We sell toys to one of the big retail chains, and they reopen our price every year. For next season they want a white bump-and-go toy robot: a humanoid that rolls about, swings its two arms against each other, lights its eyes and chest and plays a tune. Volume is 100,000 a year. Ex-works cost, without cells, has to be $4.50 or less, and they'll want a few percent off each year after that. Tooling is paid separately.

It's for children of three and up, indoors, on dry hard floors. To fit the chain's carton it has to stay within 220 mm high, 150 mm wide and 110 mm deep, with the arms anywhere in their powered swing. Keep it under 360 g ready to play. On fresh cells it should roll at 0.1 to 0.2 m/s, with each arm swinging at least 35 degrees, 0.7 to 1.2 times a second. When it hits a wall it must find its own way out. A child will grab and turn the arms while it runs, and that mustn't stall or break anything. It runs at 4.5 V from ordinary household cells, draws about 1.1 W in play, and one set should last 6 hours.

It has to pass EN 71-1, ASTM F963 and IEC 62115. Design for a 90 N pull along an arm, 67 N sideways on a fist, 110 N pressed down on the head, 50 N from a thumb on the chest light, and the drive held still with the power on. Cells must be out of reach without a tool. We want black and blue details on the white, and the colour mustn't wear off.

The designer's answer:

**1. What the brief really loads**

The hard cases come from hands, not from driving. A 67 N sideways pull acts at the knuckles, 73 mm from the shoulder axis, so the shoulder sees 67 × 73 = 4.9 N m. The 110 N on the head runs down through neck, body and legs into the wheels. Driving is mild: a 360 g toy weighs 3.5 N.

The price sets the layout. Every extra motor, sensor or driver is paid for 100,000 times a year, so one motor must do everything that moves.

**2. Getting away from a wall without sensors**

Two wheel motors with bumper switches would steer well, but they need a second motor, switches and a reversing driver. I use a turret under the feet instead. A vertical spindle drives a horizontal wheel axle through a 1:1 mitre pair, and the turret that carries the axle is free to turn.

- While the way is clear, tyre grip holds the turret and the wheels roll.
- When the toy is blocked, the wheels stand and the spindle carries the turret round until they can roll again.

The tyres' middles lie 8 mm from the turret axis. Even with all 3.5 N on them and a friction of 0.8, turning them on the spot takes 3.5 × 0.8 × 8 = 22 mN m. The stalled motor gives 47 mN m there.

Two free idlers at the heels complete the support. The sole runs 1.5 mm off the floor, so the toes, 34 mm ahead of the turret axis, catch the toy after about 2.5 degrees of forward tilt.

**3. One small motor, geared for the floor**

A 130-size brushed motor lies across the heel box. I take its working point at 4.5 V as 6,400 rpm and 0.33 mN m, with 1.5 mN m stalled. Stages of 30:10, 40:10 and 40:10 give 48:1, so the 20 mm wheels turn at 133 rpm, which is 0.14 m/s. With only the first two stages it would run at 0.56 m/s.

At 65 % efficiency the wheels get 0.33 × 48 × 0.65 = 10 mN m, or 1 N at the tyres. The first stage is a crown gear, because the motor lies flat while the next gear shafts stand upright.

**4. Two opposed arms from one rod**

A motor in each shoulder would cost two motors and their wiring. Instead, a pinion on the spindle turns a crank 2.5 times slower, at 53 rpm or 0.89 Hz. A rod rises through the left leg and moves a yoke up and down on two posts that stand on the back. The yoke works one lever ahead of the shoulder axis and one behind it, so the arms oppose each other without further gears. A 3 mm throw on 8.5 mm levers gives asin(3/8.5) = 20.7 degrees each way, 41 in all.

**5. Arms that a child may hold**

Each arm is coupled to its lever by a ring of ten 15-degree teeth under a 7 N spring. It slips at about 7 N × 4.5 mm × tan(15° + 11° friction) = 15 mN m, or about 17 with the friction where the hub slides in the arm. Both arms held still load the crank with 2 × 17/8.5 × 3 = 12 mN m, which is 4.8 mN m at the spindle. On top of the wheels' 10 mN m, that is still far below the stalled 47.

The arm rides on a hollow 12 mm acetal trunnion. The 4.9 N m over its 158 mm³ root section gives 31 MPa. A solid 8 mm trunnion would see 97 MPa and yield. The lever's 14 mm journal runs in half bores of the chest and back, with a screw above and one below to hold each bearing shut.

**6. Cells low in the back**

At 4.5 V, 1.1 W is 0.25 A, so 6 hours take 1.5 Ah. AAA cells hold about 1 Ah; alkaline AA cells hold about 2. Three AA cells stand side by side at 14.6 mm pitch, low in the back, because the gear case fills the base. The door has two hooks and a captive screw. Shoulders beside each plus contact keep a reversed cell off it.

**7. Shells, colour and light**

- White shells are ABS, 1.6 mm thick, which keeps the mass down. The screws that show enter from behind or below, or from the arms' inner sides. Snap joints would save screws, but I don't trust them with the pull loads.
- Black and blue details are separate pieces moulded in their colour. Paint would wear and needs masks and handling.
- Eye lenses and chest panel are tinted SAN that spreads the light. The fists take the knocks, so they are clear polycarbonate, cored from the palm.
- Gears are acetal and PA6, and running plastic joints are greased. Drive wheels and idlers are PP, with TPE tyres on the driven pair.

**8. Wires that never cross a moving joint**

Motor, cells, board, lamps and speaker all sit on fixed pieces. Supply leads lie in channels behind the yoke, and speaker and eye leads rise through the neck. The motor's pair comes up through its own hole in the legs' deck. A slide switch cuts everything, and a resettable fuse on the board guards against a short beyond it. The cells' lead has a five-way plug with two ways wired, which fits no other socket. With a two-way plug like the motor's, a swap would put the board ahead of the fuse.

**Making**

- Plastic pieces: injection moulding. At 100,000 a year the tools spread thinly, and bosses, bearings and seats come free with the shells. Walls need draft, and windows need 3 degrees where steel shuts on steel.
- Spindle and drive axle: headed from wire with a 3 mm collar, then knurled. Gears and wheels press home against the shoulders or against each other.
- Cell contacts: stamped brass, bent and nickel plated.
- Springs: coiled wire.
- Board: one FR4 board with a fixed-program sound chip and the chest lamp. Chip, lamp and fuse aren't in the model yet, so tune and lights stay open until the circuit is drawn and tried.
- Bought: motor, switch, speaker, lamps, plugs and sockets, pins, screws and cells.

**Assembly**

1. Press the mitre gears and wheels on their shafts. Hang spindle and turret in the gear case. While an anvil can still reach the spindle's end, press on the output gear, lay in the intermediate gear, and press on the pinion, which overlaps that gear's rim from above.
2. Load motor and crown gear, screw on the lid with crank and rod, then fit the axle and the turret plate.
3. Lay the idlers in the sole and screw the gear case over them.
4. Turn the boots upside down, lower the chassis in so that rod and motor plug drop through the deck, and screw on the sole.
5. Close the arms and the head as units.
6. Fit contacts and switch to the back, slide it on the boots and drive two screws through the boots' bulkhead.
7. With the toy on its back, lay in the arms, yoke, board and head, and plug in the leads.
8. Close the chest with eight screws from behind. Fit cells and door, and test.

For service, those eight screws open the body to the board, yoke and arms; two of them lie under the cells, so the door comes off first.

**Check against the brief**

| Target | Verdict |
|---|---|
| 220 × 150 × 110 mm | Met: 199.5 high, 130.6 wide, about 98 deep at full arm swing |
| 360 g | To be weighed: estimated at 275 g, but it may come nearer 325 g |
| 0.1 to 0.2 m/s | Met by calculation on fresh cells: 0.14 |
| Arms 35 degrees, 0.7 to 1.2 a second | Rate met by calculation: 0.89; swing to be tested: 41 degrees by geometry, but play in rod, slots and hub may take about 5 |
| Escape from a wall | To be tested; the torque is there |
| Arms held or turned | To be tested; the teeth are only 0.5 mm high at their rim, so play in the hub matters |
| 4.5 V, 1.1 W, 6 hours | Voltage met; draw and life to be tested |
| 90 N along an arm | To be tested; the gear lid is in doubt if the slip hub doesn't let go first, so its crank bearing must be worked out for a jammed hub, and thickened if too weak |
| 67 N across a fist | To be tested; I expect it to be borne briefly, with a small lasting set in the arm, but not for long: the wall and spine round the arm's bearing must be thickened |
| 110 N on the head | To be tested; borne briefly, doubtful as a lasting load; I have to work out the creep of the deck and of the gear case on its two screws, and rib what gives |
| 50 N on the chest light | To be tested; two 2 mm studs carry 25 N each, 8 MPa, under a central thumb; at the panel's left or right edge one takes 46 N, 15 MPa |
| Drive held still | To be tested; the 0.75 A fuse passes the stalled 0.5 A, so the motor takes 4.5 × 0.38 = 1.7 W. If it overheats, the board must cut it off |
| Cells behind a tool | Met: screwed door |
| EN 71-1, ASTM F963, IEC 62115 | To be tested |
| Lasting colour | Met: coloured through |
| $4.50 | Not costed, nor are the yearly cuts; both need a priced parts list before tools are ordered. One motor, no sensors and no paint serve it |

One more weak spot is mine: the turret's acetal neck runs directly in the ABS gear case, which needs a wear trial.

design.py (build123d, millimetres) builds the pieces and their assembly, and ends with product, the parts list, where each made piece names the folder of its shop programs. Its other words: bodies: what moves as one, the first standing still; joins: how the copies of a body hold; joints: a tree, each at 0 in the pose drawn; loops: pins that close a linkage; couples: gears, screws, belts and cables; followers: pushed along until they touch; rolls: how it runs on the floor; springs: their two ends; cables: drawn only; order: each copy with the way it comes from, and how far; show: about six seconds of the product at work; along: threaded on before the wire is fixed; yearly: how many are made in a year; spec: the ratings, loads, sizes and flows of such a product; drives: what moves each axis; tools: tool points with their payload. Part 1 of 3:

FILE: design.py
"""White toy humanoid robot: bump-and-go base, two arms that swing against each other, lights and a tune."""

import math
from bisect import bisect
from functools import cache
from itertools import accumulate

from build123d import *


def tan(degrees):
    return math.tan(math.radians(degrees))


def polar(radius, degrees):
    return radius * math.cos(math.radians(degrees)), radius * math.sin(math.radians(degrees))


X, Y, Z = Vector(1, 0, 0), Vector(0, 1, 0), Vector(0, 0, 1)

# ---- Mouldings
WALL = 1.6  # shells
RIB = 1.2  # ribs and the walls of inner cases
DRAFT = 1  # walls along the pull, degrees
FINE = 0.6  # draft of ribs, posts and bores, degrees
LEAN = 1.5  # draft of sculpted faces at their parting, degrees
SHUT = 3  # lean of windows and slots where the mould shuts steel on steel, degrees
COVE, ROOT_R = WALL / 2, WALL / 4  # radii of inside corners: between walls; at the roots of ribs and ledges
SHARP = 55  # a corner that turns by more degrees is rounded
PLAY = 0.15  # between mouldings that sit in each other
GLUE = 0.06  # round a glued peg
RUN = 0.25  # between mouldings that move on each other
SNUG = 0.05  # at thrust faces and seats that locate
LEAD_IN = 0.5  # chamfer at the mouth of a socket
SKIN, LIP, LIP_PLAY = 0.8, 0.8, 0.1  # stepped seams: the wall outside the step, the lip's height and its play

# ---- Head
HEAD_Z, HEAD_R = 167, 33.5
CHEEK_X = 25  # where the ball runs into the ear cones
EAR_X, EAR_RIM_R, EAR_R = 35, 16.5, 11.2
EYE_SPLAY, EYE_RAISE = 30, 1.5  # degrees from straight ahead
EYE_R, EYE_RIM_R, EYE_OUT = 9.5, 11, 33  # lens; rim; the rim's face from the head's centre
CAP_R, CAP_EDGE, CAP_TOP = 22, 25.3, 32.5  # heights from the head's centre
MOUTH_Z, MOUTH_W = -16.5, 8
PUPIL_R = 2.4
LENS_SEAT, LENS_SKIRT = 2.4, 1.8  # depth of the lens's cone; its skirt carries the gate clear of the face's wall
CHIN_Z, CHIN_R, CHIN_SLOPE = 137.7, 14.5, 10  # where the chin's flat cone meets the neck; degrees
SPIGOT_R, SPIGOT_Z, FLANGE_R, FLANGE_Z, NECK_KEY = 10.8, 133.1, 13, 135, 2.8  # the head's spigot, which the body's halves trap
GROOVE_R, RING_EDGE = 0.6, 0.4  # corners of the spigot's groove, and the chamfers that clear them

# ---- Body. Rows: z, x from, x to, y front, y back, fullness (front, back)
TORSO = [(z, -a, a, -front, back, n) for z, a, front, back, n in (
    (62, 31, 31, 21, (3.3, 3.3)), (71, 31.5, 32, 21, (3.3, 3.3)), (77, 31.5, 30.5, 21, (3.2, 3.3)),
    (83, 30, 30.5, 20, (2.8, 3)), (89, 30, 31.5, 20, (2.7, 3)), (95, 31.5, 32.5, 20, (2.7, 3)),
    (101, 33.5, 33, 20, (2.9, 3)), (107, 36.5, 33, 20, (3.1, 3)), (114, 38, 33, 20, (3.2, 3)),
    (121, 38, 32, 20, (3.1, 3)), (127, 37.5, 28, 18, (3, 3)), (131, 36.5, 21.5, 15, (2.9, 2.9)),
    (134, 33.5, 13, 10, (2.7, 2.7)), (135.5, 27, 7, 6, (2.5, 2.5)), (136, 14, 4, 4, (2.5, 2.5)))]
BELT = [(z, -a, a, -front, back, (3.5, 3.5)) for z, a, front, back in (
    (58, 30.5, 29.5, 20), (68, 30.5, 29, 20), (71, 30, 28.5, 19.5), (74, 28.5, 27.5, 18), (84, 28, 27, 18))]
NECK = [(z, -a, a, -front, back, (2, 2)) for z, a, front, back in (
    (118, 24, 30, 17), (123, 23, 29, 17), (129, 21, 24.5, 16.5), (133, 18.5, 19.5, 16), (136.5, 16.2, 16.2, 15.8), (138, 13.5, 13.5, 13.5))]
THIGH = [(46, -5.5, 30, -27.5, 19, (2.7, 3)), (58, -5.5, 29.5, -27, 19, (2.7, 3)), (70, -5, 28, -25.5, 17.5, (2.6, 3))]
PAD = [(131.5, 17.5, 35, -9.5, 9.5, 2.6), (134, 18, 34.8, -8.5, 8.5, 2.6), (135.5, 18.6, 33, -7.5, 7.5, 2.6), (136.6, 19.6, 30, -5.5, 5.5, 2.5),
       (137.1, 21.5, 26, -2.5, 2.5, 2.3)]  # on top of each shoulder
KNEE_Z = 48
LEG_GATES = {"front": (28.7, -0.7, 1.4, 1.4), "rear": (0, 0.5, 3, 1)}  # under the body's halves: x, y, width, thickness
STUB_PLAY, STUB_DEPTH = 0.5, 0.6  # the pocket that takes a gate's stub
HEM_Z, HEM_R = 65.5, 43  # the breastplate's lower edge: lowest point, radius
BELT_EDGE = [(6.5, 60.5), (21, 65), (36, 65.5)]  # x, z
CROTCH_W, CROTCH_Z, CROTCH_Y = 13, 53, -28.8
COLLAR_Z, COLLAR_W, COLLAR_R = 123, 37, 11  # the neckline
PANEL_Z, PANEL_W, PANEL_H = 107.5, 38, 24
PANE_W, PANE_H, MULLION = 17.5, 8.5, 1.1  # the middle pane; the white bars between the panes
BEZEL, BEZEL_Y, PANE_Y = 2, -33.5, -35.5
BEZEL_FOOT = (-22, 53, 33.4, PANEL_Z - 1.8, 9)  # where it runs into the chest: y, width, height, z, corner radius
OVAL_Z, OVAL_W, OVAL_H, OVAL_Y, OVAL_RISE = 86, 17.5, 8, -30.5, 3
PACK_W, PACK_Y, PACK_Z = 50, 22.5, (49, 128.5)  # the battery pack on the back

# ---- Arms: built with x ahead, y along the shoulder axis and the upper arm hanging
SHOULDER_X, SHOULDER_Z, BALL_R, BALL_FLAT = 50, 120, 15.3, 11.5
UPPER_ARM, ELBOW_BEND, FOREARM_L = 24, 23, 23
ARM_MEAN = 25.5  # the upper arms swing about this angle ahead of plumb
SLEEVE = [(-27, -9, 12, -10, 10, 2.7), (-16, -10, 12.5, -10.3, 10.3, 2.5), (-2, -10, 12.5, -10.3, 10.3, 2.1)]
SLEEVE_END = 22.5
FOREARM_FRONT = 8.7
FOREARM = [(-26, -7.7, 7.7, -8.6, 8.6, 2.8), (-17, -8.4, FOREARM_FRONT, -9, 9, 2.8), (0, -8.7, FOREARM_FRONT, -9.2, 9.2, 2.8), (7, -7, 7, -8, 8, 2.6)]
ELBOW_R, ELBOW_OUT, ELBOW_BACK = 6, 11.2, 1
BAR_FROM, BAR_L, BAR_W, BAR_H = 4.5, 11, 5, 1.2
# Fists: x across, y toward the back of the hand, the wrist at z = 0
FIST_MID = -0.5
HAND = [(-21, -7, 6, -5, 4.5, 2.3), (-18, -10.5, 9.5, -7.5, 9, 2.4), (-12, -12.3, 12, -9.5, 11.3, 2.5), (-6, -12, 12, -9.5, 10.7, 2.5), (-2, -10.5, 10, -9, 9, 2.4), (1, -8, 8, -8, 7.5, 2.4)]
KNUCKLE_Z, FINGER_W, FINGER_R = -17.5, 4.6, (7.6, 9.7, 9.7, 7.4)  # from the forefinger outward
FINGER_ROOTS = (5, 7.2, 8.5, 7, 4.8)
THUMB = [(7.5, -8, 4.4), (11, -20.5, 3.3)]  # root and tip: x, z, radius
PALM = [(-13, 16, -2, -23), (2.5, 15, -2.5, -22), (6.5, 12.5, -3.5, -18), (8.5, 7, -5.5, -14)]  # cored out: y, width, z from, z to
TONGUE_T, TONGUE_W = 4, (7, 12)  # holds the fist in the wrist

# ---- Base
SOLE_Z, SEAM_Z = 1.5, 13
SOLE_COVE = 0.5  # inside the rim: its outer edge is crisp, and a thicker corner would sink
FOOT_MID = -18
FOOT = [(11, -3, 37.3, -46.2, 16, (2.6, 3.5)), (13, -3, 37.2, -46, 16, (2.6, 3.5)), (18, -2.8, 36.3, -45, 15, (2.6, 3.5)), (23, -2.3, 34.5, -42.5, 13, (2.6, 3.3)),
        (26.5, -1, 32, -39, 10, (2.5, 3)), (29, 2.5, 28, -34, 4, (2.4, 2.6)), (30, 7, 22, -26, -6, (2.3, 2.3))]
SHIN = [(11, -10.5, 33, -31, 23.3, 2.7), (30, -10, 32, -30, 22.6, 2.7), (45, -9.5, 31.4, -29.3, 22, 2.7), (47, -9.2, 31.1, -29, 21.7, 2.7), (49, -8, 29.8, -27.7, 20.4, 2.7)]
BOX_TOP, BOX_FRONT, BOX_BACK, BOX_HALF, BOX_DRAFT = 43.3, -5.5, 32, (38, 32.3), 2  # heel box
INSTEP = [(6, -23), (7, -33), (11.5, -41), (17.5, -43.5), (23.5, -41), (28, -32), (28.5, -19)]  # outline in plan
INSTEP_T = 1.3

# ---- Screws and their bosses
SCREW_D, SCREW_L, SHORT_L = 2.2, 8, 6.5
PILOT, THROUGH, HEAD_HOLE, BOSS_D, TUBE_D, SOCKET = 1.8, 2.5, 4.7, 4.4, 7, 1.5
PILOT_L, COLLAR_PILOT_L = 10, 17  # behind a face that shows, a boss is just so long that its pilot hole cores it down to the wall
HEAD_SCREWS = [(hand * x, z, y) for x, z, y in ((13, -18, -12.5), (14.5, 14.5, -14)) for hand in (-1, 1)]  # x, z; y where tube and boss meet
BAY_SCREWS, PACK_SCREWS, FLANK_SCREWS = ([(hand * x, z, y) for hand in (-1, 1)] for x, z, y in ((16, 68, -16.5), (17, 123.5, -7), (29, 106.5, -13)))
BODY_SCREWS = BAY_SCREWS + PACK_SCREWS + FLANK_SCREWS
SHOULDER_SCREWS = [(hand * 31.8, 130.8, 0) for hand in (-1, 1)]  # hold each shoulder bearing shut from above, as the flank's do from below
ARM_SCREWS, ARM_PILOTS, ARM_JOINT = [polar(11, 130), (-ELBOW_BACK, -UPPER_ARM)], (9.5, 11), -SOCKET
SOLE_SCREWS = [(hand * x, y, z) for x, y, z in ((27, -33, 15), (12, 25, 32)) for hand in (-1, 1)]  # x, y; z where tube and boss meet
KNEE_X, KNEE_SCREW_Z, KNEE_SCREW_D, KNEE_PILOT, KNEE_BOSS, KNEE_JOINT = 20, 57, 2.9, 2.3, 6, -2.4  # two screws clamp the back to the boots
BULKHEAD_Y, BULKHEAD_HALF, BULKHEAD_Z = (-4, -1.2), 27.3, (55, 62.5)  # stands across the boots' deck; its top in the middle and at the screws
OVAL_PEGS, INSTEP_PEGS, PEG_Z, PEG_D = (-4.5, 4.5), [(12, -35), (20, -35)], 24.8, 2.4
STUD_X, STUD_Y, STUD_D, STUD_GRIP = 23, -26, 2, 1.8  # the chest panel's staked studs
WASHER_D, WAIST_D, WAIST_L = 9, 1.6, 2  # washer heads; the door screw's waist, which keeps it in the door

# ---- Gears: 10:30, 10:40, 10:40 give 48:1 to the wheels, and a further 10:25 turns the arm crank
MODULE, PRESSURE, SHIFT, BACKLASH = 0.5, 20, 0.3, 0.1
PINION_T, CROWN_T, WHEEL_T, CRANK_T = 10, 30, 40, 25
MITRE_T, MITRE_MODULE = 12, 0.8
PIN_D, PRESSED, SEATED, RUNNING = 2, 1.9, 2.04, 2.1  # steel shafts; bores that grip a knurl, that seat a captive pin, that turn
COLLAR_D = 3  # the middle of spindle and axle: gears and wheels are pressed home against its shoulders
PINION_L, PINION_Z = 4, 31.6  # length; underside of the one on the spindle
CENTRES = MODULE * (PINION_T + WHEEL_T) / 2 - 0.07  # set close, as the teeth push the shafts apart in their bearings
TURRET_Y = -12
SPUR_WAY, CROWN_WAY = 135, 95  # from the output gear to the spur gear, and on to the crown gear
SPUR_AT = Vector(0, TURRET_Y) + Vector(polar(CENTRES, SPUR_WAY))
CROWN_AT = SPUR_AT + Vector(polar(CENTRES, CROWN_WAY))
OUTPUT_Z, SPUR_Z, MOTOR_Z, CRANK_Z = 26, 29, 31.5, 40  # undersides of two wheels; two axes
SPUR_FACE = 2  # width of the spur gear's wheel
CROWN_ROOT, CROWN_TIP, CROWN_DISC = 3.3, 2.25, 1.3  # from the pinion's axis
MOTOR_X = CROWN_AT.X + 12.5  # the can's front
MOTOR_D, MOTOR_FLATS, MOTOR_L, MOTOR_CAP, MOTOR_BOSS, MOTOR_BOSS_H, MOTOR_SHAFT, MOTOR_TAB = 20.1, 15.1, 25, 5, 6.1, 1.6, 9, 6.6  # FA-130 frame
CASE_Z, CASE_FLOOR = 22.4, 1.4
CASE_X, CASE_Y = (-20, 11.5, MOTOR_X + MOTOR_L + RUN), (-23, CROWN_AT.Y - 10.3, CROWN_AT.Y + 10.3)  # inside
CASE_SCREWS = [(-23, 3), (22, -4), (14.5, -19)]  # the first two are screwed to the sole as well
GEAR_PIN_Z, GEAR_PIN_L, CRANK_PIN_X = 23.3, 16, -2.5
DOWEL_D, DOWEL_L = 2.6, 8  # on the lid: they find two corners of the case before the pins find their seats
CLIP_X, CLIP_Y = 17, (-9, 0)  # on the lid: holds the motor leads under their hole in the deck

# ---- Turret and wheels
MITRE_FACE, MITRE_BACK = 3.5, 6.5  # from the apex
WHEEL_R, WHEEL_W, RIM_R, THRUST_H = 10, 4, 8, 0.3
WHEEL_X = (MITRE_BACK, PLAY - MITRE_BACK)  # inner faces: one on the mitre gear's back, one on the axle's shoulder
TURRET_R, TURRET_Z, TURRET_FLANGE, TURRET_NECK, TURRET_SCREW_Y = 16, 3.5, 18, 6, 10
AXLE_L, SPINDLE_L, SPINDLE_Z = 27, 24, WHEEL_R + MITRE_FACE
IDLER_R, IDLER_W, IDLER_X, IDLER_Y, IDLER_AXLE_L = 8, 5, 23.5, 18.5, 56

# ---- Arm linkage
THROW, ECCENTRIC_D, ROD_X, ROD_T, ROD_L, ROD_HEAD = 3, 11, 6.5, 3, 40, 6
WRIST_PIN_Y, WRIST_PIN_D, WRIST_PIN_L = -8, 3, 7.5  # moulded on the rod's head
LEVER_L, LEVER_PIN, LEVER_X, JOURNAL_D, BEARING_X = 8.5, 3, 26.7, 14, 29
BEARING_WEBS = (-7.6, -2.5, 2.5)  # between each bearing's rib and the skin, up to the journal: heights from the shoulder axis
TRUNNION_D, STEM_D, STEM_END = 12, 4.8, 7.5  # the lever carries the arm on its trunnion, and the slip hub on its stem; from the ball's centre
SLIP_T, SLIP_ANGLE, SLIP_R, SLIP_Y = 10, 15, (3.2, 5.8), -1.5  # teeth, their flanks, their ring and their pitch plane
HUB_T, HUB_LIFT, DOG_W, DOG_Z, DOG_R = 2.5, 1, 4, 0.7, 7.7  # two dogs, outside the teeth, key the hub to the arm
HUB_SPRING = dict(wire=0.8, outer=8.8, active_coils=3, free_length=9.5, fitted_length=STEM_END - SLIP_Y - HUB_T)  # 7 N; the arm slips at about 17 mN m
YOKE_Y, YOKE_BAR, FORK_X, PRONG = (-3.2, -0.8), (110, 115.5), (22, 25.5), 2.2
GUIDES, OVERTRAVEL = (67, 107), 0.5  # the yoke's two posts, on the body's centre line
PIN_REACH = WRIST_PIN_Y - TURRET_Y
PIN_LOW, PIN_HIGH = (CRANK_Z + math.sqrt((ROD_L + s * THROW) ** 2 - PIN_REACH ** 2) for s in (-1, 1))
PIN_Z = (PIN_LOW + PIN_HIGH) / 2  # the rod's upper pin at mid stroke
ROD_LEAN = math.degrees(math.asin(PIN_REACH / ROD_L))  # as drawn, the eccentric points down
YOKE_DROP = PIN_Z - (CRANK_Z - THROW + ROD_L * math.cos(math.radians(ROD_LEAN)))
SWING = math.degrees(math.asin(YOKE_DROP / LEVER_L))
DECK_HOLES = [((1, 11), (-21, BULKHEAD_Y[0])), ((14, 23), (-15.5, -6.5))]  # x, y: for crank and rod; for the motor's plug

# ---- Cells and electrics
CELL_D, CELL_L, CELL_PITCH, CELL_Y = 14.3, 50.3, 14.6, 13.3  # IEC R6 (AA)
BAY_HALF, BAY_FLOOR, BAY_Z = 22.2, 6, (55, 111)
CONTACT_T, CONTACT_W, CONTACT_TOP, STRAP_Y, TAB_W, TAB_BEND = 0.5, 5.4, 20.6, (15.2, 17), 3, 60
RAMP_Y, RAMP_BEND = 17.5, 11  # a contact's end leans back into the wall, and leads the cell's pip in
GUARD_H, MARK_DEPTH = 0.6, 0.3  # shoulders beside a plus contact keep a reversed cell off it; polarity marks (IEC 62115)
CELL_SPRING = dict(wire=0.45, outer=4.6, active_coils=4, free_length=8, fitted_length=BAY_Z[1] - BAY_Z[0] - CELL_L - 2 * CONTACT_T)
DOOR_HALF, DOOR_Z, DOOR_SCREW_Z, DOOR_SEAT, HOOK_W = 23.3, (53.3, 112.2), 115.8, 19, 5
DOOR_GATE = 2  # width of the gate in the middle of its left edge
DOOR_EAR, DOOR_BOSS = (6, 119.2), 6.4  # half width and top; the boss that holds the screw
SWITCH_Z, SWITCH_HOLES, SWITCH_TRAVEL, SWITCH_KNOB = 123.5, 15, 3, 3
BOARD_W, BOARD_H, BOARD_R, BOARD_T, BOARD_Y, BOARD_Z = 42, 28, 2, 1.6, -11.5, 104
BOARD_HOLES = [(-17, -4), (17, -4)]
SPEAKER_D, SPEAKER_H, SPEAKER_Y, GRILLE = 28, 5, 26.5, ((0, 1), (4.5, 6), (9, 12))
LED_D, LED_SEAT = 3, 26.5  # the eye lamp's flange, from the head's centre
LEAD_D, LEAD_BEND = 0.9, 2.8
CHANNELS, CHANNEL_TOP, CHANNEL_H = [(11.5, 1, 76), (-11, 2, 84)], 108, 2.6  # for the supply leads, behind the yoke: x, leads, lower end
PLUG_PITCH, SOCKET_H, PLUG_TOP, PLUG_GRIP = 2, 6, 8, 0.04  # JST PH
SOCKETS = {"cells": (-10, -10, 5), "motor": (10, -10, 2), "speaker": (12, 10.5, 3), "eyes": (0, 10.5, 4)}  # x, y on the board; ways: the speaker's middle one is empty, and keys its plug; the cells' plug is too wide for any other socket


# ---------------------------------------------------------------- Shapes that several pieces use
def section(z, x0, x1, y0, y1, n, mid, slope, side):
    """A level outline, widest at y = mid. n: 2 an ellipse, 3 full. Both halves lean in by slope; side keeps one half."""
    x, half, edges = (x0 + x1) / 2, (x1 - x0) / 2, []
    for deep, power in zip((y0 - mid, y1 - mid), n):
        lean = min(slope * abs(deep), 0.6 * half)
        turns = [k * math.pi / 400 for k in range(401)]
        rise = [abs(math.sin(t)) ** (2 / power) if 0 < k < 400 else 0 for k, t in enumerate(turns)]
        fine = [Vector(x + (half - lean * r) * math.copysign(abs(math.cos(t)) ** (2 / power), math.cos(t)), mid + deep * r, z) for t, r in zip(turns, rise)]
        run = [0, *accumulate((b - a).length for a, b in zip(fine, fine[1:]))]
        spots = [(bisect(run, s := run[-1] * k / 12) - 1, s) for k in range(1, 12)]
        points = [fine[0], *(fine[i] + (fine[i + 1] - fine[i]) * ((s - run[i]) / (run[i + 1] - run[i])) for i, s in spots), fine[-1]]
        ways = [Vector(-lean, way * deep, 0).normalized() * (run[-1] / 12) for way in (1, -1)]
        edges.append(Edge.make_spline(points, ways, parameters=list(range(13)), scale=False))
    return Wire([edges[side > 0], Edge.make_line((x0, mid, z), (x1, mid, z))] if side else edges)


def even(rows):
    """Rows at even steps, on curves that pass through the given ones and never overshoot them."""
    steps = [math.hypot(b[0] - a[0], max(abs(v - u) for u, v in zip(a[1:5], b[1:5]))) for a, b in zip(rows, rows[1:])]
    rates = [[(v - u) / h for u, v in zip(a, b)] for a, b, h in zip(rows, rows[1:], steps)]
    slopes = [rates[0], *([2 * p * q / (p + q) if p * q > 0 else 0 for p, q in zip(a, b)] for a, b in zip(rates, rates[1:])), rates[-1]]
    out, count = [], 2 * len(rows) + 1
    for i in range(count):
        s, k = i * sum(steps) / (count - 1), 0
        while k < len(steps) - 1 and s > steps[k]:
            s, k = s - steps[k], k + 1
        t, h = s / steps[k], steps[k]
        out.append([(1 + 2 * t) * (1 - t) ** 2 * a + t * (1 - t) ** 2 * h * p + t * t * (3 - 2 * t) * b + t * t * (t - 1) * h * q
                    for a, b, p, q in zip(rows[k], rows[k + 1], slopes[k], slopes[k + 1])])
    return out


def inset(rows, wall):
    """The rows of the surface that lies wall inside."""
    out, signs = [], (-1, 1, -1, 1)
    for k, row in enumerate(rows):
        a, b = rows[max(k - 1, 0)], rows[min(k + 1, len(rows) - 1)]
        flare = [s * (q - p) / (b[0] - a[0]) for s, p, q in zip(signs, a[1:5], b[1:5])]
        lift = wall * math.sin(math.atan(sum(flare) / 4))
        out.append([row[0] + lift, *(v + s * (f * lift - wall * math.hypot(1, f)) for v, s, f in zip(row[1:5], signs, flare)), *row[5:]])
    return out


def sculpt(rows, wall=0, side=0, mid=0, draft=LEAN):
    """A smooth solid along z through rows. With wall: the room inside it. side -1 or 1: the half ahead of or behind y = mid; a room reaches past it."""
    rows = [[*r[:5], *(r[5] if isinstance(r[5], tuple) else (r[5], r[5]))] for r in rows]
    rows = even(inset(rows, wall) if wall else rows)
    near = [(rows[max(k - 1, 0)], rows[min(k + 1, len(rows) - 1)]) for k in range(len(rows))]
    steep = [min(math.hypot(1, (b[2] - a[2]) / (b[0] - a[0])), 4) for a, b in near]
    return Solid.make_loft([section(*r[:5], r[5:], mid - side * wall / 4, tan(draft) * s, side) for r, s in zip(rows, steep)])


def post(root, tip, d, draft=FINE):
    """A round post or bore, d across at its tip and wider toward its root."""
    way = Vector(tip) - Vector(root)
    plane = Plane(root, z_dir=way)
    if not draft:
        return Solid.make_cylinder(d / 2, way.length, plane)
    return Solid.make_cone(d / 2 + way.length * tan(draft), d / 2, way.length, plane)


def window(root, tip, d):
    """A round opening that the seam halves; its end is coned, for the mould to shut on."""
    way = Vector(tip) - Vector(root)
    return turned([(0, 0), (d / 2, 0), (d / 2, way.length), (0, way.length + d / 2 * tan(SHUT))], Axis(root, way), start=0)


def block(x, y, z, axis="z", draft=0):
    """A rib, pad or pocket between pairs of limits. Along axis it runs from the first limit, its root, to the second, where it has these sizes."""
    limits, k = [x, y, z], "xyz".index(axis)
    (root, tip), (u, v) = limits[k], [sorted(limits[i]) for i in range(3) if i != k]
    rims = []
    for level, grow in ((root, abs(tip - root) * tan(draft)), (tip, 0)):
        corners = [[u[0] - grow, v[0] - grow], [u[1] + grow, v[0] - grow], [u[1] + grow, v[1] + grow], [u[0] - grow, v[1] + grow]]
        rims.append(Wire.make_polygon([(*c[:k], level, *c[k:]) for c in corners]))
    sides = [Face(Wire.make_polygon([a @ 0, a @ 1, b @ 1, b @ 0])) for a, b in zip(rims[0].edges(), rims[1].edges())]
    return Solid(Shell([*map(Face, rims), *sides])).fix()


def about(half):
    return -half, half


def turned(points, axis=Axis.Z, start=50):
    """A solid of revolution from (radius, height) points; three numbers give a point in the middle of an arc."""
    plane = Plane(axis.position, z_dir=axis.direction)
    spots, edges, k = [plane.from_local_coords((*polar(p[0], start), p[1])) for p in (*points, points[0])], [], 0
    while k < len(points):
        arc = k + 1 < len(points) and len(points[k + 1]) == 3
        edges.append(Edge.make_three_point_arc(*spots[k:k + 3]) if arc else Edge.make_line(*spots[k:k + 2]))
        k += 1 + arc
    return Solid.revolve(Face(Wire(edges)), 360, axis)


def via(radius, height):
    return radius, height, "arc"


def dome(radius, edge, top):
    """The middle point of a spherical cap that rises from edge, at that radius, to top on the axis."""
    ball = (radius ** 2 + (top - edge) ** 2) / (2 * (top - edge))
    across, up = polar(ball, 90 - math.degrees(math.atan((top - edge) / radius)))
    return via(abs(across), top - ball + up)


def facing(side, y=0):
    """A sketch plane at y with z as in the product, and x too for side -1 but reversed for side 1, whose extrusions run toward that side."""
    return Plane((0, y, 0), x_dir=(-side, 0, 0), z_dir=(0, side, 0))


def both(solid):
    return [solid, solid.mirror(Plane.YZ)]


def tube(place, root, joint, seat=WALL):
    """A screw tube from the outside (root) to a socket for the other shell's boss: its body, and the holes in it. place turns a level into a point."""
    way = math.copysign(1, joint - root)
    holes = [post(place(root - way * 5), place(joint - way * seat), HEAD_HOLE), post(place(joint - way * (seat + 1)), place(joint + way), THROUGH, 0),
             seat_hole(place(joint + way * SOCKET), place(joint), BOSS_D + PLAY, 1)]
    return post(place(root), place(joint + way * SOCKET), TUBE_D), holes


def seat_hole(mouth, floor, d, draft=0, lead=LEAD_IN):
    """A blind seat for a boss or a pin, d across at its floor, with a lead-in."""
    way = Vector(floor) - Vector(mouth)
    r = d / 2 + (way.length - lead) * tan(draft)
    return turned([(0, -0.5), (r + lead, -0.5), (r + lead, 0), (r, lead), (d / 2, way.length), (0, way.length)], Axis(mouth, way))


def pilot(place, mouth, toward, depth=SCREW_L, d=PILOT):
    """The hole in which a screw forms its thread, d across at its mouth."""
    way = math.copysign(1, toward - mouth)
    return post(place(mouth - way), place(mouth + way * depth), d - 2 * depth * tan(FINE), FINE)


def faces_in(shape, plane):
    return [face for face in shape.faces().filter_by(plane) if abs(plane.to_local_coords(face.center()).Z) < 0.001]


def corners(shape, where=lambda middle: True, inside=True):
    """The edges where two faces meet in a sharp inside (or outside) corner, chosen by their middles."""
    sides, found = {}, []
    for face in shape.faces():
        for edge in face.edges():
            sides.setdefault(edge, []).append(face)
    for edge, faces in sides.items():
        if len(faces) == 2 and where(edge @ 0.5):
            a, b = (face.normal_at(edge @ 0.5) for face in faces)
            if a.get_angle(b) > SHARP and (a.cross(b).dot(edge % 0.5) < 0) == inside:
                found.append(edge)
    return found


def coved(room, radius, where):
    """A room with those edges rounded, which leaves round inside corners in the walls about it."""
    return room.fillet(radius, corners(room, where, inside=False))


def level(z, within=0.01):
    return lambda point: abs(point.Z - z) < within


def shrunk(face, by):
    """The face with its outline moved inward, as lines, arcs and splines."""
    edges = []
    for edge in offset(face, -by, mode=Mode.PRIVATE).face().outer_wire().edges():
        steps = 2 + math.ceil(edge.length)
        edges.append(Edge.make_spline([edge @ (k / steps) for k in range(steps + 1)]) if edge.geom_type == GeomType.OFFSET else edge)
    return Face(Wire(edges))


def seam_band(form, plane, margin, gaps):
    """The inner part of a shell's rim, in the plane of its seam, less the gaps (centre, width, height)."""
    outline = Face(faces_in(form, plane)[0].outer_wire()).transform_shape(plane.forward_transform)
    with BuildSketch(plane) as band:
        add(shrunk(outline, SKIN + margin))
        add(shrunk(outline, WALL + 0.6 - margin), mode=Mode.SUBTRACT)
        for centre, w, h in gaps:
            with Locations(centre):
                Rectangle(w, h, mode=Mode.SUBTRACT)
                if margin:
                    Rectangle(w + 2 * RUN, h + 2 * RUN, mode=Mode.SUBTRACT)
    return band.sketch


def lip(shell, form, plane, gaps=()):
    """The lip of a stepped seam: it stands on the shell's rim, along the plane's normal."""
    feet = Sketch(faces_in(shell, plane)) & seam_band(form, plane, LIP_PLAY, gaps)
    return [Solid.extrude(foot, plane.z_dir * LIP) for foot in feet.faces() if foot.area > 1]


def rebate(form, plane, gaps=()):
    """The room for that lip in the other shell."""
    return [Solid.extrude(face.translate(-plane.z_dir * LIP), plane.z_dir * (2 * LIP + LIP_PLAY)) for face in seam_band(form, plane, 0, gaps).faces()]


def on_y(x, z):
    return lambda y: (x, y, z)


def on_z(x, y):
    return lambda z: (x, y, z)


def cut_each(solids):
    """Cuts solids that overlap each other from the piece being built."""
    for solid in solids:
        add(solid, mode=Mode.SUBTRACT)


def involute(angle):
    return math.tan(angle) - angle


def flank(count, shift, module, addendum=1.0):
    """One side of an involute tooth, as (radius, angle from the tooth's middle), from root to tip."""
    pitch, pressure = module * count / 2, math.radians(PRESSURE)
    base, root, tip = pitch * math.cos(pressure), pitch - module * (1.25 - shift), pitch + module * (addendum + shift)
    half = (math.pi * module / 2 + 2 * shift * module * tan(PRESSURE) - BACKLASH / 2) / (2 * pitch) + involute(pressure)
    low = max(base, root)
    curve = [(r, half - involute(math.acos(base / r))) for r in (low, 0.6 * low + 0.4 * tip, tip)]
    return [(root, half), *curve] if root < base else curve


def toothed(count, points, z=0):
    """A wheel's outline from one flank."""
    edges = []
    for k in range(count):
        up, down, following = ([(*polar(r, 360 * n / count + way * math.degrees(a)), z) for r, a in points] for n, way in ((k, -1), (k, 1), (k + 1, -1)))
        edges += [Edge.make_three_point_arc(*up[-3:]), Edge.make_line(up[-1], down[-1]), Edge.make_three_point_arc(*down[:-4:-1]), Edge.make_line(down[0], following[0])]
        edges += [Edge.make_line(*side[:2]) for side in (up, down) if len(points) > 3]
    return Wire(edges)


def spur_teeth(count, z0, z1):
    points = flank(count, SHIFT, MODULE, 0.85) if count == PINION_T else flank(count, -SHIFT, MODULE)
    return Solid.extrude(Face(toothed(count, points, z0)), (0, 0, z1 - z0))


def crown_teeth(count):
    """Face teeth for the pinion, whose axis lies in z = 0: at each radius, the rack that meshes with it there."""
    pressure, pitch, rims = math.radians(PRESSURE), MODULE * PINION_T / 2, []
    half = (math.pi / 2 + 2 * SHIFT * tan(PRESSURE)) / PINION_T + involute(pressure)
    for share in (0.98, 1.06, 1.14):
        radius, rolling = share * MODULE * count / 2, share * pitch
        angle = math.acos(math.cos(pressure) / share)
        wide = [math.pi * radius / count - rolling * (half - involute(angle)) - BACKLASH / 4 + (z - rolling) * math.tan(angle) for z in (CROWN_TIP, CROWN_ROOT + PLAY)]
        rims.append(Wire.make_polygon([(radius, -wide[0], CROWN_TIP), (radius, wide[0], CROWN_TIP), (radius, wide[1], CROWN_ROOT + PLAY), (radius, -wide[1], CROWN_ROOT + PLAY)]))
    tooth = Solid.make_loft(rims, ruled=True)
    return [tooth.rotate(Axis.Z, 360 * k / count) for k in range(count)]


def slip_teeth(depth):
    """A ring of V teeth that run to a point at the origin and face +z; a crest lies on +x."""
    reach, rise = SLIP_R[1] + 1, tan(SLIP_ANGLE) * math.pi / SLIP_T / 2
    rim = [(*polar(reach, 180 * k / SLIP_T), reach * rise * (-1) ** k) for k in range(2 * SLIP_T)]
    faces = [Face(Wire.make_polygon([(x, y, -depth) for x, y, _ in rim]))]
    for a, b in zip(rim, rim[1:] + rim[:1]):
        faces += [Face(Wire.make_polygon([(0, 0, 0), a, b])), Face(Wire.make_polygon([a, b, (*b[:2], -depth), (*a[:2], -depth)]))]
    return Solid(Shell(faces)).fix() & turned([(SLIP_R[0], -depth - 1), (SLIP_R[1] + 0.05, -depth - 1), (SLIP_R[1], 1), (SLIP_R[0], 1)], start=7)


def bore(d, z0, z1, lead=0.3):
    """A shaft's hole with a lead-in at its lower end."""
    return turned([(0, z0 - 1), (d / 2 + lead, z0 - 1), (d / 2 + lead, z0), (d / 2, z0 + lead), (d / 2, z1 + 1), (0, z1 + 1)])


# ---------------------------------------------------------------- Outer forms; with wall, the rooms inside them
@cache
def head_form(wall=0):
    r, x, rim = HEAD_R - wall, EAR_X - wall, EAR_RIM_R - wall
    cheek = CHEEK_X * r / HEAD_R
    half = [(math.sqrt(r * r - cheek * cheek), cheek), (rim + 0.5, x - 1.6), via(rim - 0.2, x - 0.8), (rim - 1.2, x - 0.4), (0, x + 0.7)]
    return turned([*[(p[0], -p[1], *p[2:]) for p in half[::-1]], via(r, 0), *half], Axis.X)


def eye_axis(hand):
    across, ahead = polar(1, 90 - EYE_SPLAY)
    return Axis((0, 0, 0), (hand * across, -ahead, tan(EYE_RAISE)))


@cache
def body_form(side, wall=0):
    """Front (-1) or rear (1) half of breastplate, neck, belt and thighs."""
    with BuildPart() as plate:
        add(sculpt(TORSO, wall, side))
        hem = post((0, -side * 2, HEM_Z + HEM_R), (0, side * 40, HEM_Z + HEM_R), 2 * (HEM_R - wall - 0.2), DRAFT)
        add(hem + block(about(45), about(45), (HEM_Z + HEM_R - 12, 150)), mode=Mode.INTERSECT)
        if side < 0:
            with BuildSketch(facing(1, -40)):
                with Locations((0, COLLAR_Z + 15)):
                    RectangleRounded(COLLAR_W + 1.5 + 2 * wall, 31 + 2 * wall, COLLAR_R + wall)
            extrude(amount=42, taper=DRAFT, mode=Mode.SUBTRACT)
    with BuildPart() as belt:
        add(sculpt(BELT, wall, side))
        with BuildSketch(facing(side, -side * 2)):
            edge = [(x, z + wall - 0.5) for x, z in BELT_EDGE]
            Polygon(*edge, (36, 90), (-36, 90), *[(-x, z) for x, z in edge[::-1]], align=None)
        extrude(amount=35, taper=DRAFT, mode=Mode.INTERSECT)
    with BuildPart() as form:
        add(both(sculpt(THIGH, wall, side)))
        add(belt.part)
        add(plate.part)
        add(sculpt(NECK, wall, side))
        if not wall:
            add(both(sculpt(PAD, side=side)))
        if side < 0:
            add(block(about(CROTCH_W / 2 - wall), (-15, CROTCH_Y + wall), (CROTCH_Z + wall, 63), "y", DRAFT))
        if side > 0:
            add(block(about(PACK_W / 2 - wall), (4, PACK_Y - wall), (PACK_Z[0] + wall, PACK_Z[1] - wall), "y", DRAFT))
        split(bisect_by=Plane((0, 0, KNEE_Z + wall), z_dir=(0, -side * tan(FINE), 1)))
    return form.part


ELBOW = Pos(0, 0, -UPPER_ARM) * Rot(0, -ELBOW_BEND, 0)
WRIST = ELBOW * Pos(0, 0, -FOREARM_L)


@cache
def arm_form(side, wall=0):
    """The left arm's inner (-1) or outer (1) half: ball, sleeve and forearm."""
    with BuildPart() as sleeve:
        add(sculpt(SLEEVE, wall, side))
        split(bisect_by=Plane((0, 0, wall - SLEEVE_END), z_dir=(0, -side * tan(3), 1)))
    with BuildPart() as forearm:
        add(sculpt(FOREARM, wall, side))
        split(bisect_by=Plane((0, 0, wall - FOREARM_L), z_dir=(0, -side * tan(DRAFT), 1)))
    r, flat = BALL_R - wall, BALL_FLAT - wall
    crown = [via(*polar(r, 45)), (0, r)] if side > 0 else [via(*polar(r, 25)), (math.sqrt(r * r - flat * flat), flat), (0, flat)]
    with BuildPart() as form:
        add(turned([(0, -wall / 4), (math.sqrt(r * r - wall * wall / 16), -wall / 4), *crown], Axis((0, 0, 0), (0, side, 0))))
        add(sleeve.part)
        add(ELBOW * forearm.part)
        disc, out = ELBOW_R - wall, ELBOW_OUT - wall
        add(turned([(0, 3), (disc + 0.4, 3), (disc, out - 1.2), via(disc - 0.4, out - 0.4), (disc - 1.2, out), (0, out)],
                   Axis((-ELBOW_BACK, 0, -UPPER_ARM), (0, side, 0))))
    return form.part


@cache
def fist_form():
    with BuildPart() as hand:
        add(sculpt(HAND, mid=FIST_MID))
        for side in (-1, 1):
            split(bisect_by=Plane((0, FIST_MID, -PLAY), z_dir=(0, -side * tan(DRAFT), -1)))
    edge, roll = -2 * FINGER_W, [(0, -2 * FINGER_W - 0.7)]
    for k, (r, root) in enumerate(zip(FINGER_R[::-1], FINGER_ROOTS[::-1])):
        roll += [(root, edge + k * FINGER_W), via(r, edge + (k + 0.5) * FINGER_W)]
    with BuildPart() as form:
        add(hand.part)
        add(turned([*roll, (FINGER_ROOTS[0], -edge), (0, 0.7 - edge)], Axis((0, FIST_MID, KNUCKLE_Z), (1, 0, 0))))
        for (x0, z0, r0), (x1, z1, r1) in zip(THUMB, THUMB[1:]):
            long = math.hypot(x1 - x0, z1 - z0)
            add(turned([(0, -r0), via(*polar(r0, -45)), (r0, 0), (r1, long), dome(r1, long, long + r1 * 0.85), (0, long + r1 * 0.85)],
                       Axis((x0, FIST_MID, z0), (x1 - x0, 0, z1 - z0))))
    return form.part


def heel_plan(wall, z):
    with BuildSketch(Plane.XY.offset(z)) as plan:
        front, back = BOX_FRONT + wall, BOX_BACK - wall
        Polygon((wall - BOX_HALF[0], front), (BOX_HALF[0] - wall, front), (BOX_HALF[1] - wall, back), (wall - BOX_HALF[1], back), align=None)
        fillet(plan.vertices(), 4.5 - wall)
    return plan.sketch


@cache
def boots_form(wall=0):
    with BuildPart() as form:
        extrude(heel_plan(wall, SEAM_Z - 1), BOX_TOP - wall - SEAM_Z + 1, taper=BOX_DRAFT)
        fillet(form.edges().group_by(Axis.Z)[-1], 0.8)
        for foot in both(sculpt(FOOT, wall, mid=FOOT_MID, draft=0)):
            add(foot)
        for shin in both(sculpt(SHIN, wall, draft=0)):
            add(shin)
        with BuildSketch(Plane.YZ):  # the deck follows the draft of the legs' floor, which bears on it all over
            low, deck = SEAM_Z - wall / 4, KNEE_Z - wall
            Polygon((-50, low), (50, low), (50, deck + 50 * tan(FINE)), (0, deck), (-50, deck + 50 * tan(FINE)), align=None)
        extrude(amount=50, both=True, mode=Mode.INTERSECT)
    return form.part


@cache
def sole_form(wall=0):
    _, x0, x1, y0, y1, n = FOOT[1]
    deep = (SEAM_Z - SOLE_Z) * tan(DRAFT)
    rims = [section(z, x0 + t, x1 - t, y0 + t, y1 - t, n, FOOT_MID, 0, 0) for z, t in ((SOLE_Z + wall, wall + deep), (SEAM_Z + wall / 4, wall))]
    with BuildPart() as form:
        extrude(heel_plan(wall, SEAM_Z + wall / 4), SOLE_Z + 0.75 * wall - SEAM_Z, taper=DRAFT)
        for foot in both(Solid.make_loft(rims)):
            add(foot)
    return form.part


def instep_zone():
    with BuildPart() as zone:
        with BuildSketch(Plane.XY.offset(SEAM_Z)):
            with BuildLine():
                Spline(*INSTEP)
                Line(INSTEP[-1], INSTEP[0])
            make_face()
        extrude(amount=25, dir=(0, 0, 1))
    return zone.part


def panel_form(steps):
    """The chest light's low pyramid through (y, margin round the panes), up to the middle pane at the last y."""
    sizes = [(y, PANEL_W + 2 * margin, PANEL_H + 2 * margin) for y, margin in steps[:-1]] + [(steps[-1], PANE_W + MULLION, PANE_H + MULLION)]
    with BuildPart() as form:
        for y, w, h in sizes:
            with BuildSketch(facing(-1, y)):
                with Locations((0, PANEL_Z)):
                    Rectangle(w, h)
        loft(ruled=True)
    return form.part


def bezel_form():
    """The raised frame of the chest light."""
    rims = [(y, PANEL_W + 2 * margin, PANEL_H + 2 * margin, PANEL_Z, margin) for y, margin in ((BEZEL_Y + 0.8, BEZEL + 0.3), (BEZEL_Y, BEZEL - 0.7))]
    with BuildPart() as form:
        for y, w, h, z, r in (BEZEL_FOOT, *rims, (PANE_Y, PANE_W + MULLION, PANE_H + MULLION, PANEL_Z, 0.5)):
            with BuildSketch(facing(-1, y)):
                with Locations((0, z)):
                    RectangleRounded(w, h, r)
        loft(ruled=True)
    return form.part


def panes(gap=0):
    """The five panes, seen from ahead."""
    w, h, a, b = PANEL_W / 2, PANEL_H / 2, (PANE_W + MULLION) / 2, (PANE_H + MULLION) / 2
    w, h = w + MULLION / 2, h + MULLION / 2
    fields = [[(-a, -b), (a, -b), (a, b), (-a, b)], [(-a, b), (a, b), (w, h), (-w, h)], [(a, -b), (-a, -b), (-w, -h), (w, -h)],
              [(a, b), (a, -b), (w, -h), (w, h)], [(-a, -b), (-a, b), (-w, h), (-w, -h)]]
    with BuildSketch(facing(-1, -28)) as sketch:
        for corners in fields:
            with BuildSketch(mode=Mode.PRIVATE) as pane:
                Polygon(*corners, align=None)
                offset(amount=-MULLION / 2 - gap, kind=Kind.INTERSECTION)
                fillet(pane.vertices(), 0.5 - gap)
            with Locations((0, PANEL_Z)):
                add(pane.sketch)
    return sketch.sketch


# ---------------------------------------------------------------- Head: built about its centre
def eye_seat(levels, gap=0):
    """The lens sits in a cone that opens inward, steep enough for the core to leave it."""
    return [(EYE_R + gap + (EYE_OUT - h) * tan(EYE_SPLAY + 3), h) for h in levels]


def eye_holes():
    low, high = eye_seat((EYE_OUT - 4, EYE_OUT + 1), 0.04)
    return [turned([(0, low[1]), low, high, (0, high[1])], eye_axis(hand), 140) for hand in (-1, 1)]


def chin(radius, lift=0):
    """A point of the flat cone under the head."""
    return radius, CHIN_Z + (radius - CHIN_R) * tan(CHIN_SLOPE) + lift


def flange_top(radius, lift=0):
    return radius, FLANGE_Z - (radius - SPIGOT_R) * tan(4) + lift


def neck_key(play=0):
    # Keeps the head from turning
    return block(about(NECK_KEY / 2 + play), (SPIGOT_R - 1, FLANGE_R - 0.2 + 2 * play), (FLANGE_Z - 1, CHIN_Z + 0.5), "y", DRAFT)


def head_openings():
    """For ears, cap and wires."""
    return [*both(window((32, 0, 0), (37, 0, 0), 2 * (EAR_R + PLAY))), window((0, 0, 21), (0, 0, 35), 2 * (CAP_R + PLAY)),
            window((0, 0, -24), (0, 0, -36), 2 * (SPIGOT_R - WALL))]


@cache
def head_room():
    """The room in the head, less the ledges for neck, cap and ears."""
    with BuildPart() as room:
        add(head_form(WALL))
        add(turned([(0, -36), chin(0, 2 - HEAD_Z), chin(21, 2 - HEAD_Z), (21, -36)]), mode=Mode.SUBTRACT)  # the head's floor
        add(turned([(21.5, 18.6), (21.5, 19.7), (28, 20.4), (28, 17.8)]), mode=Mode.SUBTRACT)  # ledge under the cap
        for hand in (-1, 1):
            ear = Axis((0, 0, 0), (hand, 0, 0))
            add(turned([(11.5, 30.6), (11.5, 31.65), (20, 32.7), (20, 29.5)], ear), mode=Mode.SUBTRACT)  # ledge behind the ear
        fillet(corners(room.part, lambda p: p.length > HEAD_R - WALL - 0.1 and (p.Z > 19 or abs(p.X) > 31), inside=False), ROOT_R)
        add(head_openings())
    return room.part


@cache
def head_blank():
    """The ball with its flat chin and its spigot."""
    with BuildPart() as blank:
        add(head_form())
        add(turned([chin(0, -HEAD_Z), chin(22, -HEAD_Z), (22, -36), (0, -36)]), mode=Mode.SUBTRACT)
        spigot = [(0, SPIGOT_Z), (SPIGOT_R - WALL - 1, SPIGOT_Z), (FLANGE_R, SPIGOT_Z + 0.2), flange_top(FLANGE_R), flange_top(SPIGOT_R), chin(SPIGOT_R, 1), chin(0, 3)]
        add(turned([(r, z - HEAD_Z) for r, z in spigot]))
        fillet(corners(blank.part, lambda p: abs(math.hypot(p.X, p.Y) - SPIGOT_R) < 0.01), GROOVE_R)
    return blank.part


def head_seam():
    """Form, plane and gaps of the step between face and nape: it runs from the cap to the chin, and leaves room for the ears."""
    return split(head_form(), Plane.XZ, mode=Mode.PRIVATE), facing(1), [((0, 0), 80, 2 * EAR_R + 4), ((0, -30), 36, 10), ((0, 28), 50, 14)]


def lower_roots(shell, d):
    """Where the two lower screws' bosses or tubes stand on the skin; the upper two run into the cap's ledge."""
    return corners(shell, lambda p: any(z < 0 and abs(math.hypot(p.X - x, p.Z - z) - d / 2) < 0.5 and abs(p.Y - y) > 2 * SOCKET for x, z, y in HEAD_SCREWS))


def make_head_front():
    with BuildPart() as shell:
        add(head_blank())
        for hand in (-1, 1):
            add(turned([(0, 29.5), (EYE_RIM_R + 3, 29.5), (EYE_RIM_R + 0.2, EYE_OUT - 0.3), via(EYE_RIM_R - 0.2, EYE_OUT - 0.07), (EYE_RIM_R - 0.6, EYE_OUT), (0, EYE_OUT)], eye_axis(hand)))
        split(bisect_by=Plane.XZ)
        bosses = [post((x, -32, z), (x, y, z), BOSS_D) for x, z, y in HEAD_SCREWS]
        add(head_room().cut(*bosses), mode=Mode.SUBTRACT)
        fillet(lower_roots(shell.part, BOSS_D), ROOT_R)
        add(eye_holes(), mode=Mode.SUBTRACT)
        skin = Solid.make_sphere(HEAD_R - 0.4).rotate(Axis.Z, 90)
        with BuildSketch(facing(-1, -20)) as marks:
            Rectangle(12, 0.8)  # the bridge between the eyes
            with Locations((0, MOUTH_Z)):
                SlotOverall(MOUTH_W, 1.2)
        add(extrude(marks.sketch, 15, mode=Mode.PRIVATE) - skin, mode=Mode.SUBTRACT)
        add([pilot(on_y(x, z), y, -32, PILOT_L) for x, z, y in HEAD_SCREWS], mode=Mode.SUBTRACT)
        add(lip(shell.part, *head_seam()))
    return shell.part


def head_tubes():
    return [tube(on_y(x, z), 30, y) for x, z, y in HEAD_SCREWS]


def make_head_rear():
    with BuildPart() as shell:
        add(head_blank())
        split(bisect_by=Plane.XZ, keep=Keep.BOTTOM)
        r = SPEAKER_D / 2
        seat = turned([(r - 2, 33), (r - 2, SPEAKER_Y), (r + PLAY, SPEAKER_Y), (r + 2 * PLAY, SPEAKER_Y - 2), (r + 1.3, SPEAKER_Y - 2), (r + 1.5, 33)], Axis.Y)
        add(coved(head_room() - seat, ROOT_R, lambda p: p.Y > SPEAKER_Y + 0.5), mode=Mode.SUBTRACT)
        for body, holes in head_tubes():
            add(body & head_form(WALL / 2))
            cut_each(holes)
        fillet(lower_roots(shell.part, TUBE_D), ROOT_R)
        with BuildSketch(facing(1, 28)):  # sound holes
            for radius, count in GRILLE:
                with PolarLocations(radius, count):
                    Circle(1.2)
        extrude(amount=7, mode=Mode.SUBTRACT)
        add(Pos(0, 0, -HEAD_Z) * neck_key())
        add(rebate(*head_seam()), mode=Mode.SUBTRACT)
    return shell.part


def make_cap():
    with BuildPart() as cap:
        add(turned([(0, CAP_TOP), dome(15, CAP_TOP - 2, CAP_TOP), (15, CAP_TOP - 2), via(19.3, CAP_EDGE + 3.2), (CAP_R - 0.05, CAP_EDGE + 0.3), (CAP_R, 22.9),
                    (CAP_R + 1.8, 21), (CAP_R + 1.85, 20.1), (CAP_R - 1.3, 20.1),  # brim
                    (CAP_R - 1.5, CAP_EDGE - 0.2), via(18.3, CAP_EDGE + 2), (14.5, CAP_TOP - 3.5), dome(14.5, CAP_TOP - 3.5, CAP_TOP - 1.5), (0, CAP_TOP - 1.5)]))
    return cap.part

def make_ear():
    with BuildPart() as ear:
        add(turned([(0, EAR_X + 0.9), dome(EAR_R - 0.05, EAR_X + 0.1, EAR_X + 0.9), (EAR_R - 0.05, EAR_X + 0.1), (EAR_R, 33.1),
                    (EAR_R + 1.5, 32.95), (EAR_R + 1.5, 31.95), (EAR_R - 1.2, 31.95),  # flange
                    (EAR_R - 1.4, EAR_X - 1.2), dome(EAR_R - 1.4, EAR_X - 1.2, EAR_X - 0.6), (0, EAR_X - 0.6)]))
    return ear.part


def make_eye_lens():
    low, high = eye_seat((EYE_OUT - LENS_SEAT, EYE_OUT))
    hem = low[1] - LENS_SKIRT
    with BuildPart() as lens:
        add(turned([(0, EYE_OUT + 0.9), dome(*high, EYE_OUT + 0.9), high, low, (low[0] + 0.05, hem), (low[0] - 1.2, hem), (low[0] - 1.3, low[1] - 0.5),
                    (high[0] - 1.2, EYE_OUT - 1.3), (2.8, EYE_OUT - 0.7),
                    (2.7, LED_SEAT + 1), ((LED_D + GLUE) / 2, LED_SEAT + 1), ((LED_D + GLUE) / 2, EYE_OUT - 0.7), (0, EYE_OUT - 0.7)]))
        add(post((0, 0, EYE_OUT + 0.5), (0, 0, EYE_OUT + 1.15), 2 * PUPIL_R - 0.4, 30))  # the pupil, over the lamp's socket
    return lens.part


# ---------------------------------------------------------------- Body: built in place
def body_openings(side):
    # The seat of the head and the shoulder bores; behind, the notch for the head's key; ahead, the cut-outs in the legs' floor over the deck's bulkhead and holes
    neck, floor = SPIGOT_R + PLAY, (KNEE_Z - 1, KNEE_Z + WALL + 0.5)
    ring = [flange_top(neck + 2 * RING_EDGE, -RING_EDGE), flange_top(neck, RING_EDGE), chin(neck, -RING_EDGE), chin(neck + RING_EDGE, -SNUG)]
    holes = [turned([(0, SPIGOT_Z), *ring, chin(CHIN_R + 0.3, -SNUG), (CHIN_R + 0.3, 145), (0, 145 + (CHIN_R + 0.3) * tan(SHUT))]),
             *both(window((BEARING_X - 1, 0, SHOULDER_Z), (40, 0, SHOULDER_Z), JOURNAL_D + RUN + 0.1))]
    if side > 0:
        return [*holes, neck_key(PLAY)]
    return [*holes, block(about(BULKHEAD_HALF + 0.3), (1, BULKHEAD_Y[0] - COVE - 2 * RUN), floor, "y", SHUT),
            *[block((x0 - 1.6, x1 + 1.6), (0, y[0]), floor, "y", SHUT) for (x0, x1), y in DECK_HOLES]]


def body_seam():
    """Form, plane and gaps of the step between chest and back: it runs up both flanks and over the shoulders, and leaves room for their screws."""
    return body_form(1), facing(-1), [((0, KNEE_Z), 80, 7), ((0, 136), 40, 12), ((0, SHOULDER_Z), 90, JOURNAL_D + 3), *[((x, z), 10, 14) for x, z, _ in SHOULDER_SCREWS]]


def shoulder_webs(side, x, z, y):
    # A level web on each flank, from the skin in to y; they box the shoulder bearings in against a pull across the arm
    return both(block(x, (side * 34, side * y), (z - RIB / 2, z + RIB / 2), "y", 0.5))


def rod_rail(side, root):
    # The rod's head runs between a rail on each half, which take its side thrust off the yoke
    return block((ROD_X - RIB / 2, ROD_X + RIB / 2), (root, WRIST_PIN_Y + side * (ROD_HEAD / 2 + RUN)), (PIN_LOW - 1, PIN_HIGH + 1), "y", 0.5)


def chest_room():
    """The room in the front half, with round corners at the legs' floor, the belt, the hem and the neckline."""
    return coved(body_form(-1, WALL), COVE, lambda p: p.Y < -1 and (p.Z < CROTCH_Z or BELT_EDGE[0][1] < p.Z < COLLAR_Z + 6))


def back_room():
    """The room in the rear half, about the cell bay, with round corners at the legs' floor, the belt, the hem, the pack and the bay's sides."""
    bay = block(about(BAY_HALF + WALL), (PACK_Y, BAY_FLOOR - WALL), (BAY_Z[0] - WALL, BAY_Z[1] + WALL), "y", FINE)
    room = coved(body_form(1, WALL), ROOT_R, level(KNEE_Z + WALL + 0.2, 0.1))
    room = coved(room, COVE, lambda p: 1 < p.Y < CELL_Y and HEM_Z < p.Z < OVAL_Z) - bay
    room = coved(room, ROOT_R, lambda p: p.Y > DOOR_SEAT - 2 and p.Z > BAY_Z[1])
    return coved(room, ROOT_R, lambda p: abs(p.X) > BAY_HALF and p.Y > CELL_Y and (BAY_Z[0] < p.Z < BELT_EDGE[0][1] or OVAL_Z < p.Z < BAY_Z[1]))


def body_shell(side, inside):
    """What both halves share: skin, the ring that holds the head, shoulder bearings and the legs' floor."""
    ribs = both(block((BEARING_X, BEARING_X + WALL), (side * 34, -side), (108 if side > 0 else 110.6, 140), "y", FINE))
    webs = [web for z in BEARING_WEBS for web in shoulder_webs(side, (BEARING_X + 0.5, 40), SHOULDER_Z + z, -1)]
    bosses = both(block((BEARING_X + 0.5, 40), (side * 34, -side), (SHOULDER_SCREWS[1][1] - BOSS_D / 2, 140), "y", FINE))  # for the shoulder screws
    ring = turned([flange_top(SPIGOT_R - 1, SNUG), flange_top(16.5, SNUG), (16.5, 140), (SPIGOT_R - 1, 140)])
    with BuildPart() as shell:
        add(body_form(side))
        if side < 0:
            add(bezel_form())
        room = coved((back_room() if side > 0 else chest_room()) - ribs, ROOT_R, lambda p: abs(p.X) > BEARING_X - 1 and side * p.Y > 5 and p.Z > SHOULDER_Z)
        for feature in (*webs, *bosses, ring, *inside):
            room = room - feature
        add(room, mode=Mode.SUBTRACT)
        cut_each(body_openings(side))
        if side > 0:
            add(lip(shell.part, *body_seam()))
        else:
            add(rebate(*body_seam()), mode=Mode.SUBTRACT)
    return shell.part


def panel_pocket():
    return panel_form([(-24.5, 0.9), (BEZEL_Y + WALL, 0.7), PANE_Y + WALL])


def make_body_front(staked=True):
    inside = [post((x, -34, z), (x, y, z), BOSS_D, 0.5) for x, z, y in BODY_SCREWS]
    inside += [post((x, -34, PANEL_Z), (x, STUD_Y, PANEL_Z), 4.4) for x in about(STUD_X)]
    inside += [post((x, -34, OVAL_Z), (x, OVAL_Y + 4.5, OVAL_Z), PEG_D + 2.4) for x in OVAL_PEGS]
    inside += [block(about(OVAL_W / 2 + 1), (-34, OVAL_Y + 1.4), (OVAL_Z - OVAL_H / 2 - 1, OVAL_Z + OVAL_H / 2 + 1), "y", DRAFT)]
    with BuildPart() as shell:
        add(body_shell(-1, [*inside, rod_rail(-1, -34)]))
        add(panel_pocket(), mode=Mode.SUBTRACT)
        extrude(panes(), 10, taper=FINE, mode=Mode.SUBTRACT)
        with BuildSketch(facing(-1, OVAL_Y)):  # seat of the oval
            with Locations((0, OVAL_Z)):
                Ellipse(OVAL_W / 2 + PLAY, OVAL_H / 2 + PLAY)
        extrude(amount=3, mode=Mode.SUBTRACT)
        add([post((x, OVAL_Y + 6, OVAL_Z), (x, OVAL_Y - 0.5, OVAL_Z), PEG_D + GLUE) for x in OVAL_PEGS], mode=Mode.SUBTRACT)
        add([pilot(on_y(x, z), y, -34, COLLAR_PILOT_L if z > COLLAR_Z else PILOT_L) for x, z, y in BODY_SCREWS], mode=Mode.SUBTRACT)
        add([pilot(on_y(x, z), y, -34) for x, z, y in SHOULDER_SCREWS], mode=Mode.SUBTRACT)
        tail = 3.6  # stands proud of the panel until it is staked to a head
        for x in about(STUD_X):
            short = tail - PLAY if staked else 0
            add(post((x, STUD_Y - 0.5, PANEL_Z), (x, STUD_Y + STUD_GRIP + tail - short, PANEL_Z), STUD_D - 2 * (tail / 2 - short) * tan(FINE)))
            if staked:
                add(post((x, STUD_Y + STUD_GRIP, PANEL_Z), (x, STUD_Y + STUD_GRIP + tail * (STUD_D / 3.6) ** 2, PANEL_Z), 3.6, 0))
    return shell.part


def body_tubes():
    # Screw tubes of the rear half, with their holes
    return ([tube(on_y(x, z), root - 0.5, y) for spots, root in ((BAY_SCREWS, BAY_FLOOR), (PACK_SCREWS, PACK_Y)) for x, z, y in spots],
            [tube(on_y(x, z), 20, y) for x, z, y in FLANK_SCREWS])


def shoulder_tubes():
    # Tubes and wells of the shoulder screws: they end in the seam, and need no socket
    return [(body, holes[:2]) for body, holes in (tube(on_y(x, z), 12, y) for x, z, y in SHOULDER_SCREWS)]


def contact_tabs():
    """x and z of each cell contact's tab in the bay's floor."""
    low, high = BAY_Z[0] + (CONTACT_T + RUN) / 2 - 0.05, BAY_Z[1] - (CONTACT_T + RUN) / 2 + 0.05
    return [(k * CELL_PITCH, z) for k in (-1, 0, 1) for z in (low, high)]


def bay_end(top):
    """From a contact's own frame, which lies on the bay's end wall, to the body."""
    return Pos(0, 0, BAY_Z[1]) * Rot(0, 180, 0) if top else Pos(0, 0, BAY_Z[0])


def ramp_notch():
    # Takes the leaning end of a contact
    with BuildPart() as notch:
        with BuildSketch(Plane.YZ):
            Polygon((RAMP_Y - 2.3, 2 * tan(RAMP_BEND)), (PACK_Y, (RAMP_Y - 0.3 - PACK_Y) * tan(RAMP_BEND)), (PACK_Y, 1), align=None)
        extrude(amount=CONTACT_W / 2 + RUN, both=True)
    return notch.part


def pole_guards():
    # A shoulder on each side of a plus contact, bevelled for the cell to ride over
    side, high, end = CONTACT_W / 2 + RUN, CONTACT_T + GUARD_H, STRAP_Y[0] - RUN
    guard = block((side, side + RIB), (BAY_FLOOR - 0.5, end), (-0.5, high), "y", FINE).split(Plane((0, end, 0), z_dir=(0, -1, -1)))
    return [bay_end(k == 0) * Pos(k * CELL_PITCH, 0, 0) * one for k in (-1, 0, 1) for one in both(guard)]


def polarity_marks():
    # A cell's outline with its plus and minus, sunk in the floor under each cell
    with BuildSketch() as mark:
        RectangleRounded(8, 22, 1)
        with Locations((0, 11)):
            Rectangle(3, 3)
        with Locations((0, 6.5), (0, -6.5)):
            Rectangle(5, 1.2, mode=Mode.SUBTRACT)
        with Locations((0, 6.5)):
            Rectangle(1.2, 5, mode=Mode.SUBTRACT)
    one = Solid.extrude(mark.face(), (0, 0, 1))
    return [facing(1, BAY_FLOOR - MARK_DEPTH) * Pos(k * CELL_PITCH, sum(BAY_Z) / 2 + 2.5) * Rot(0, 0, 180 * k) * one for k in (-1, 0, 1)]


def channel(middle, leads):
    """The limits across two ribs between which leads lie side by side."""
    half = (leads * LEAD_D + RUN) / 2
    return [(middle + hand * half, middle + hand * (half + RIB)) for hand in (-1, 1)]
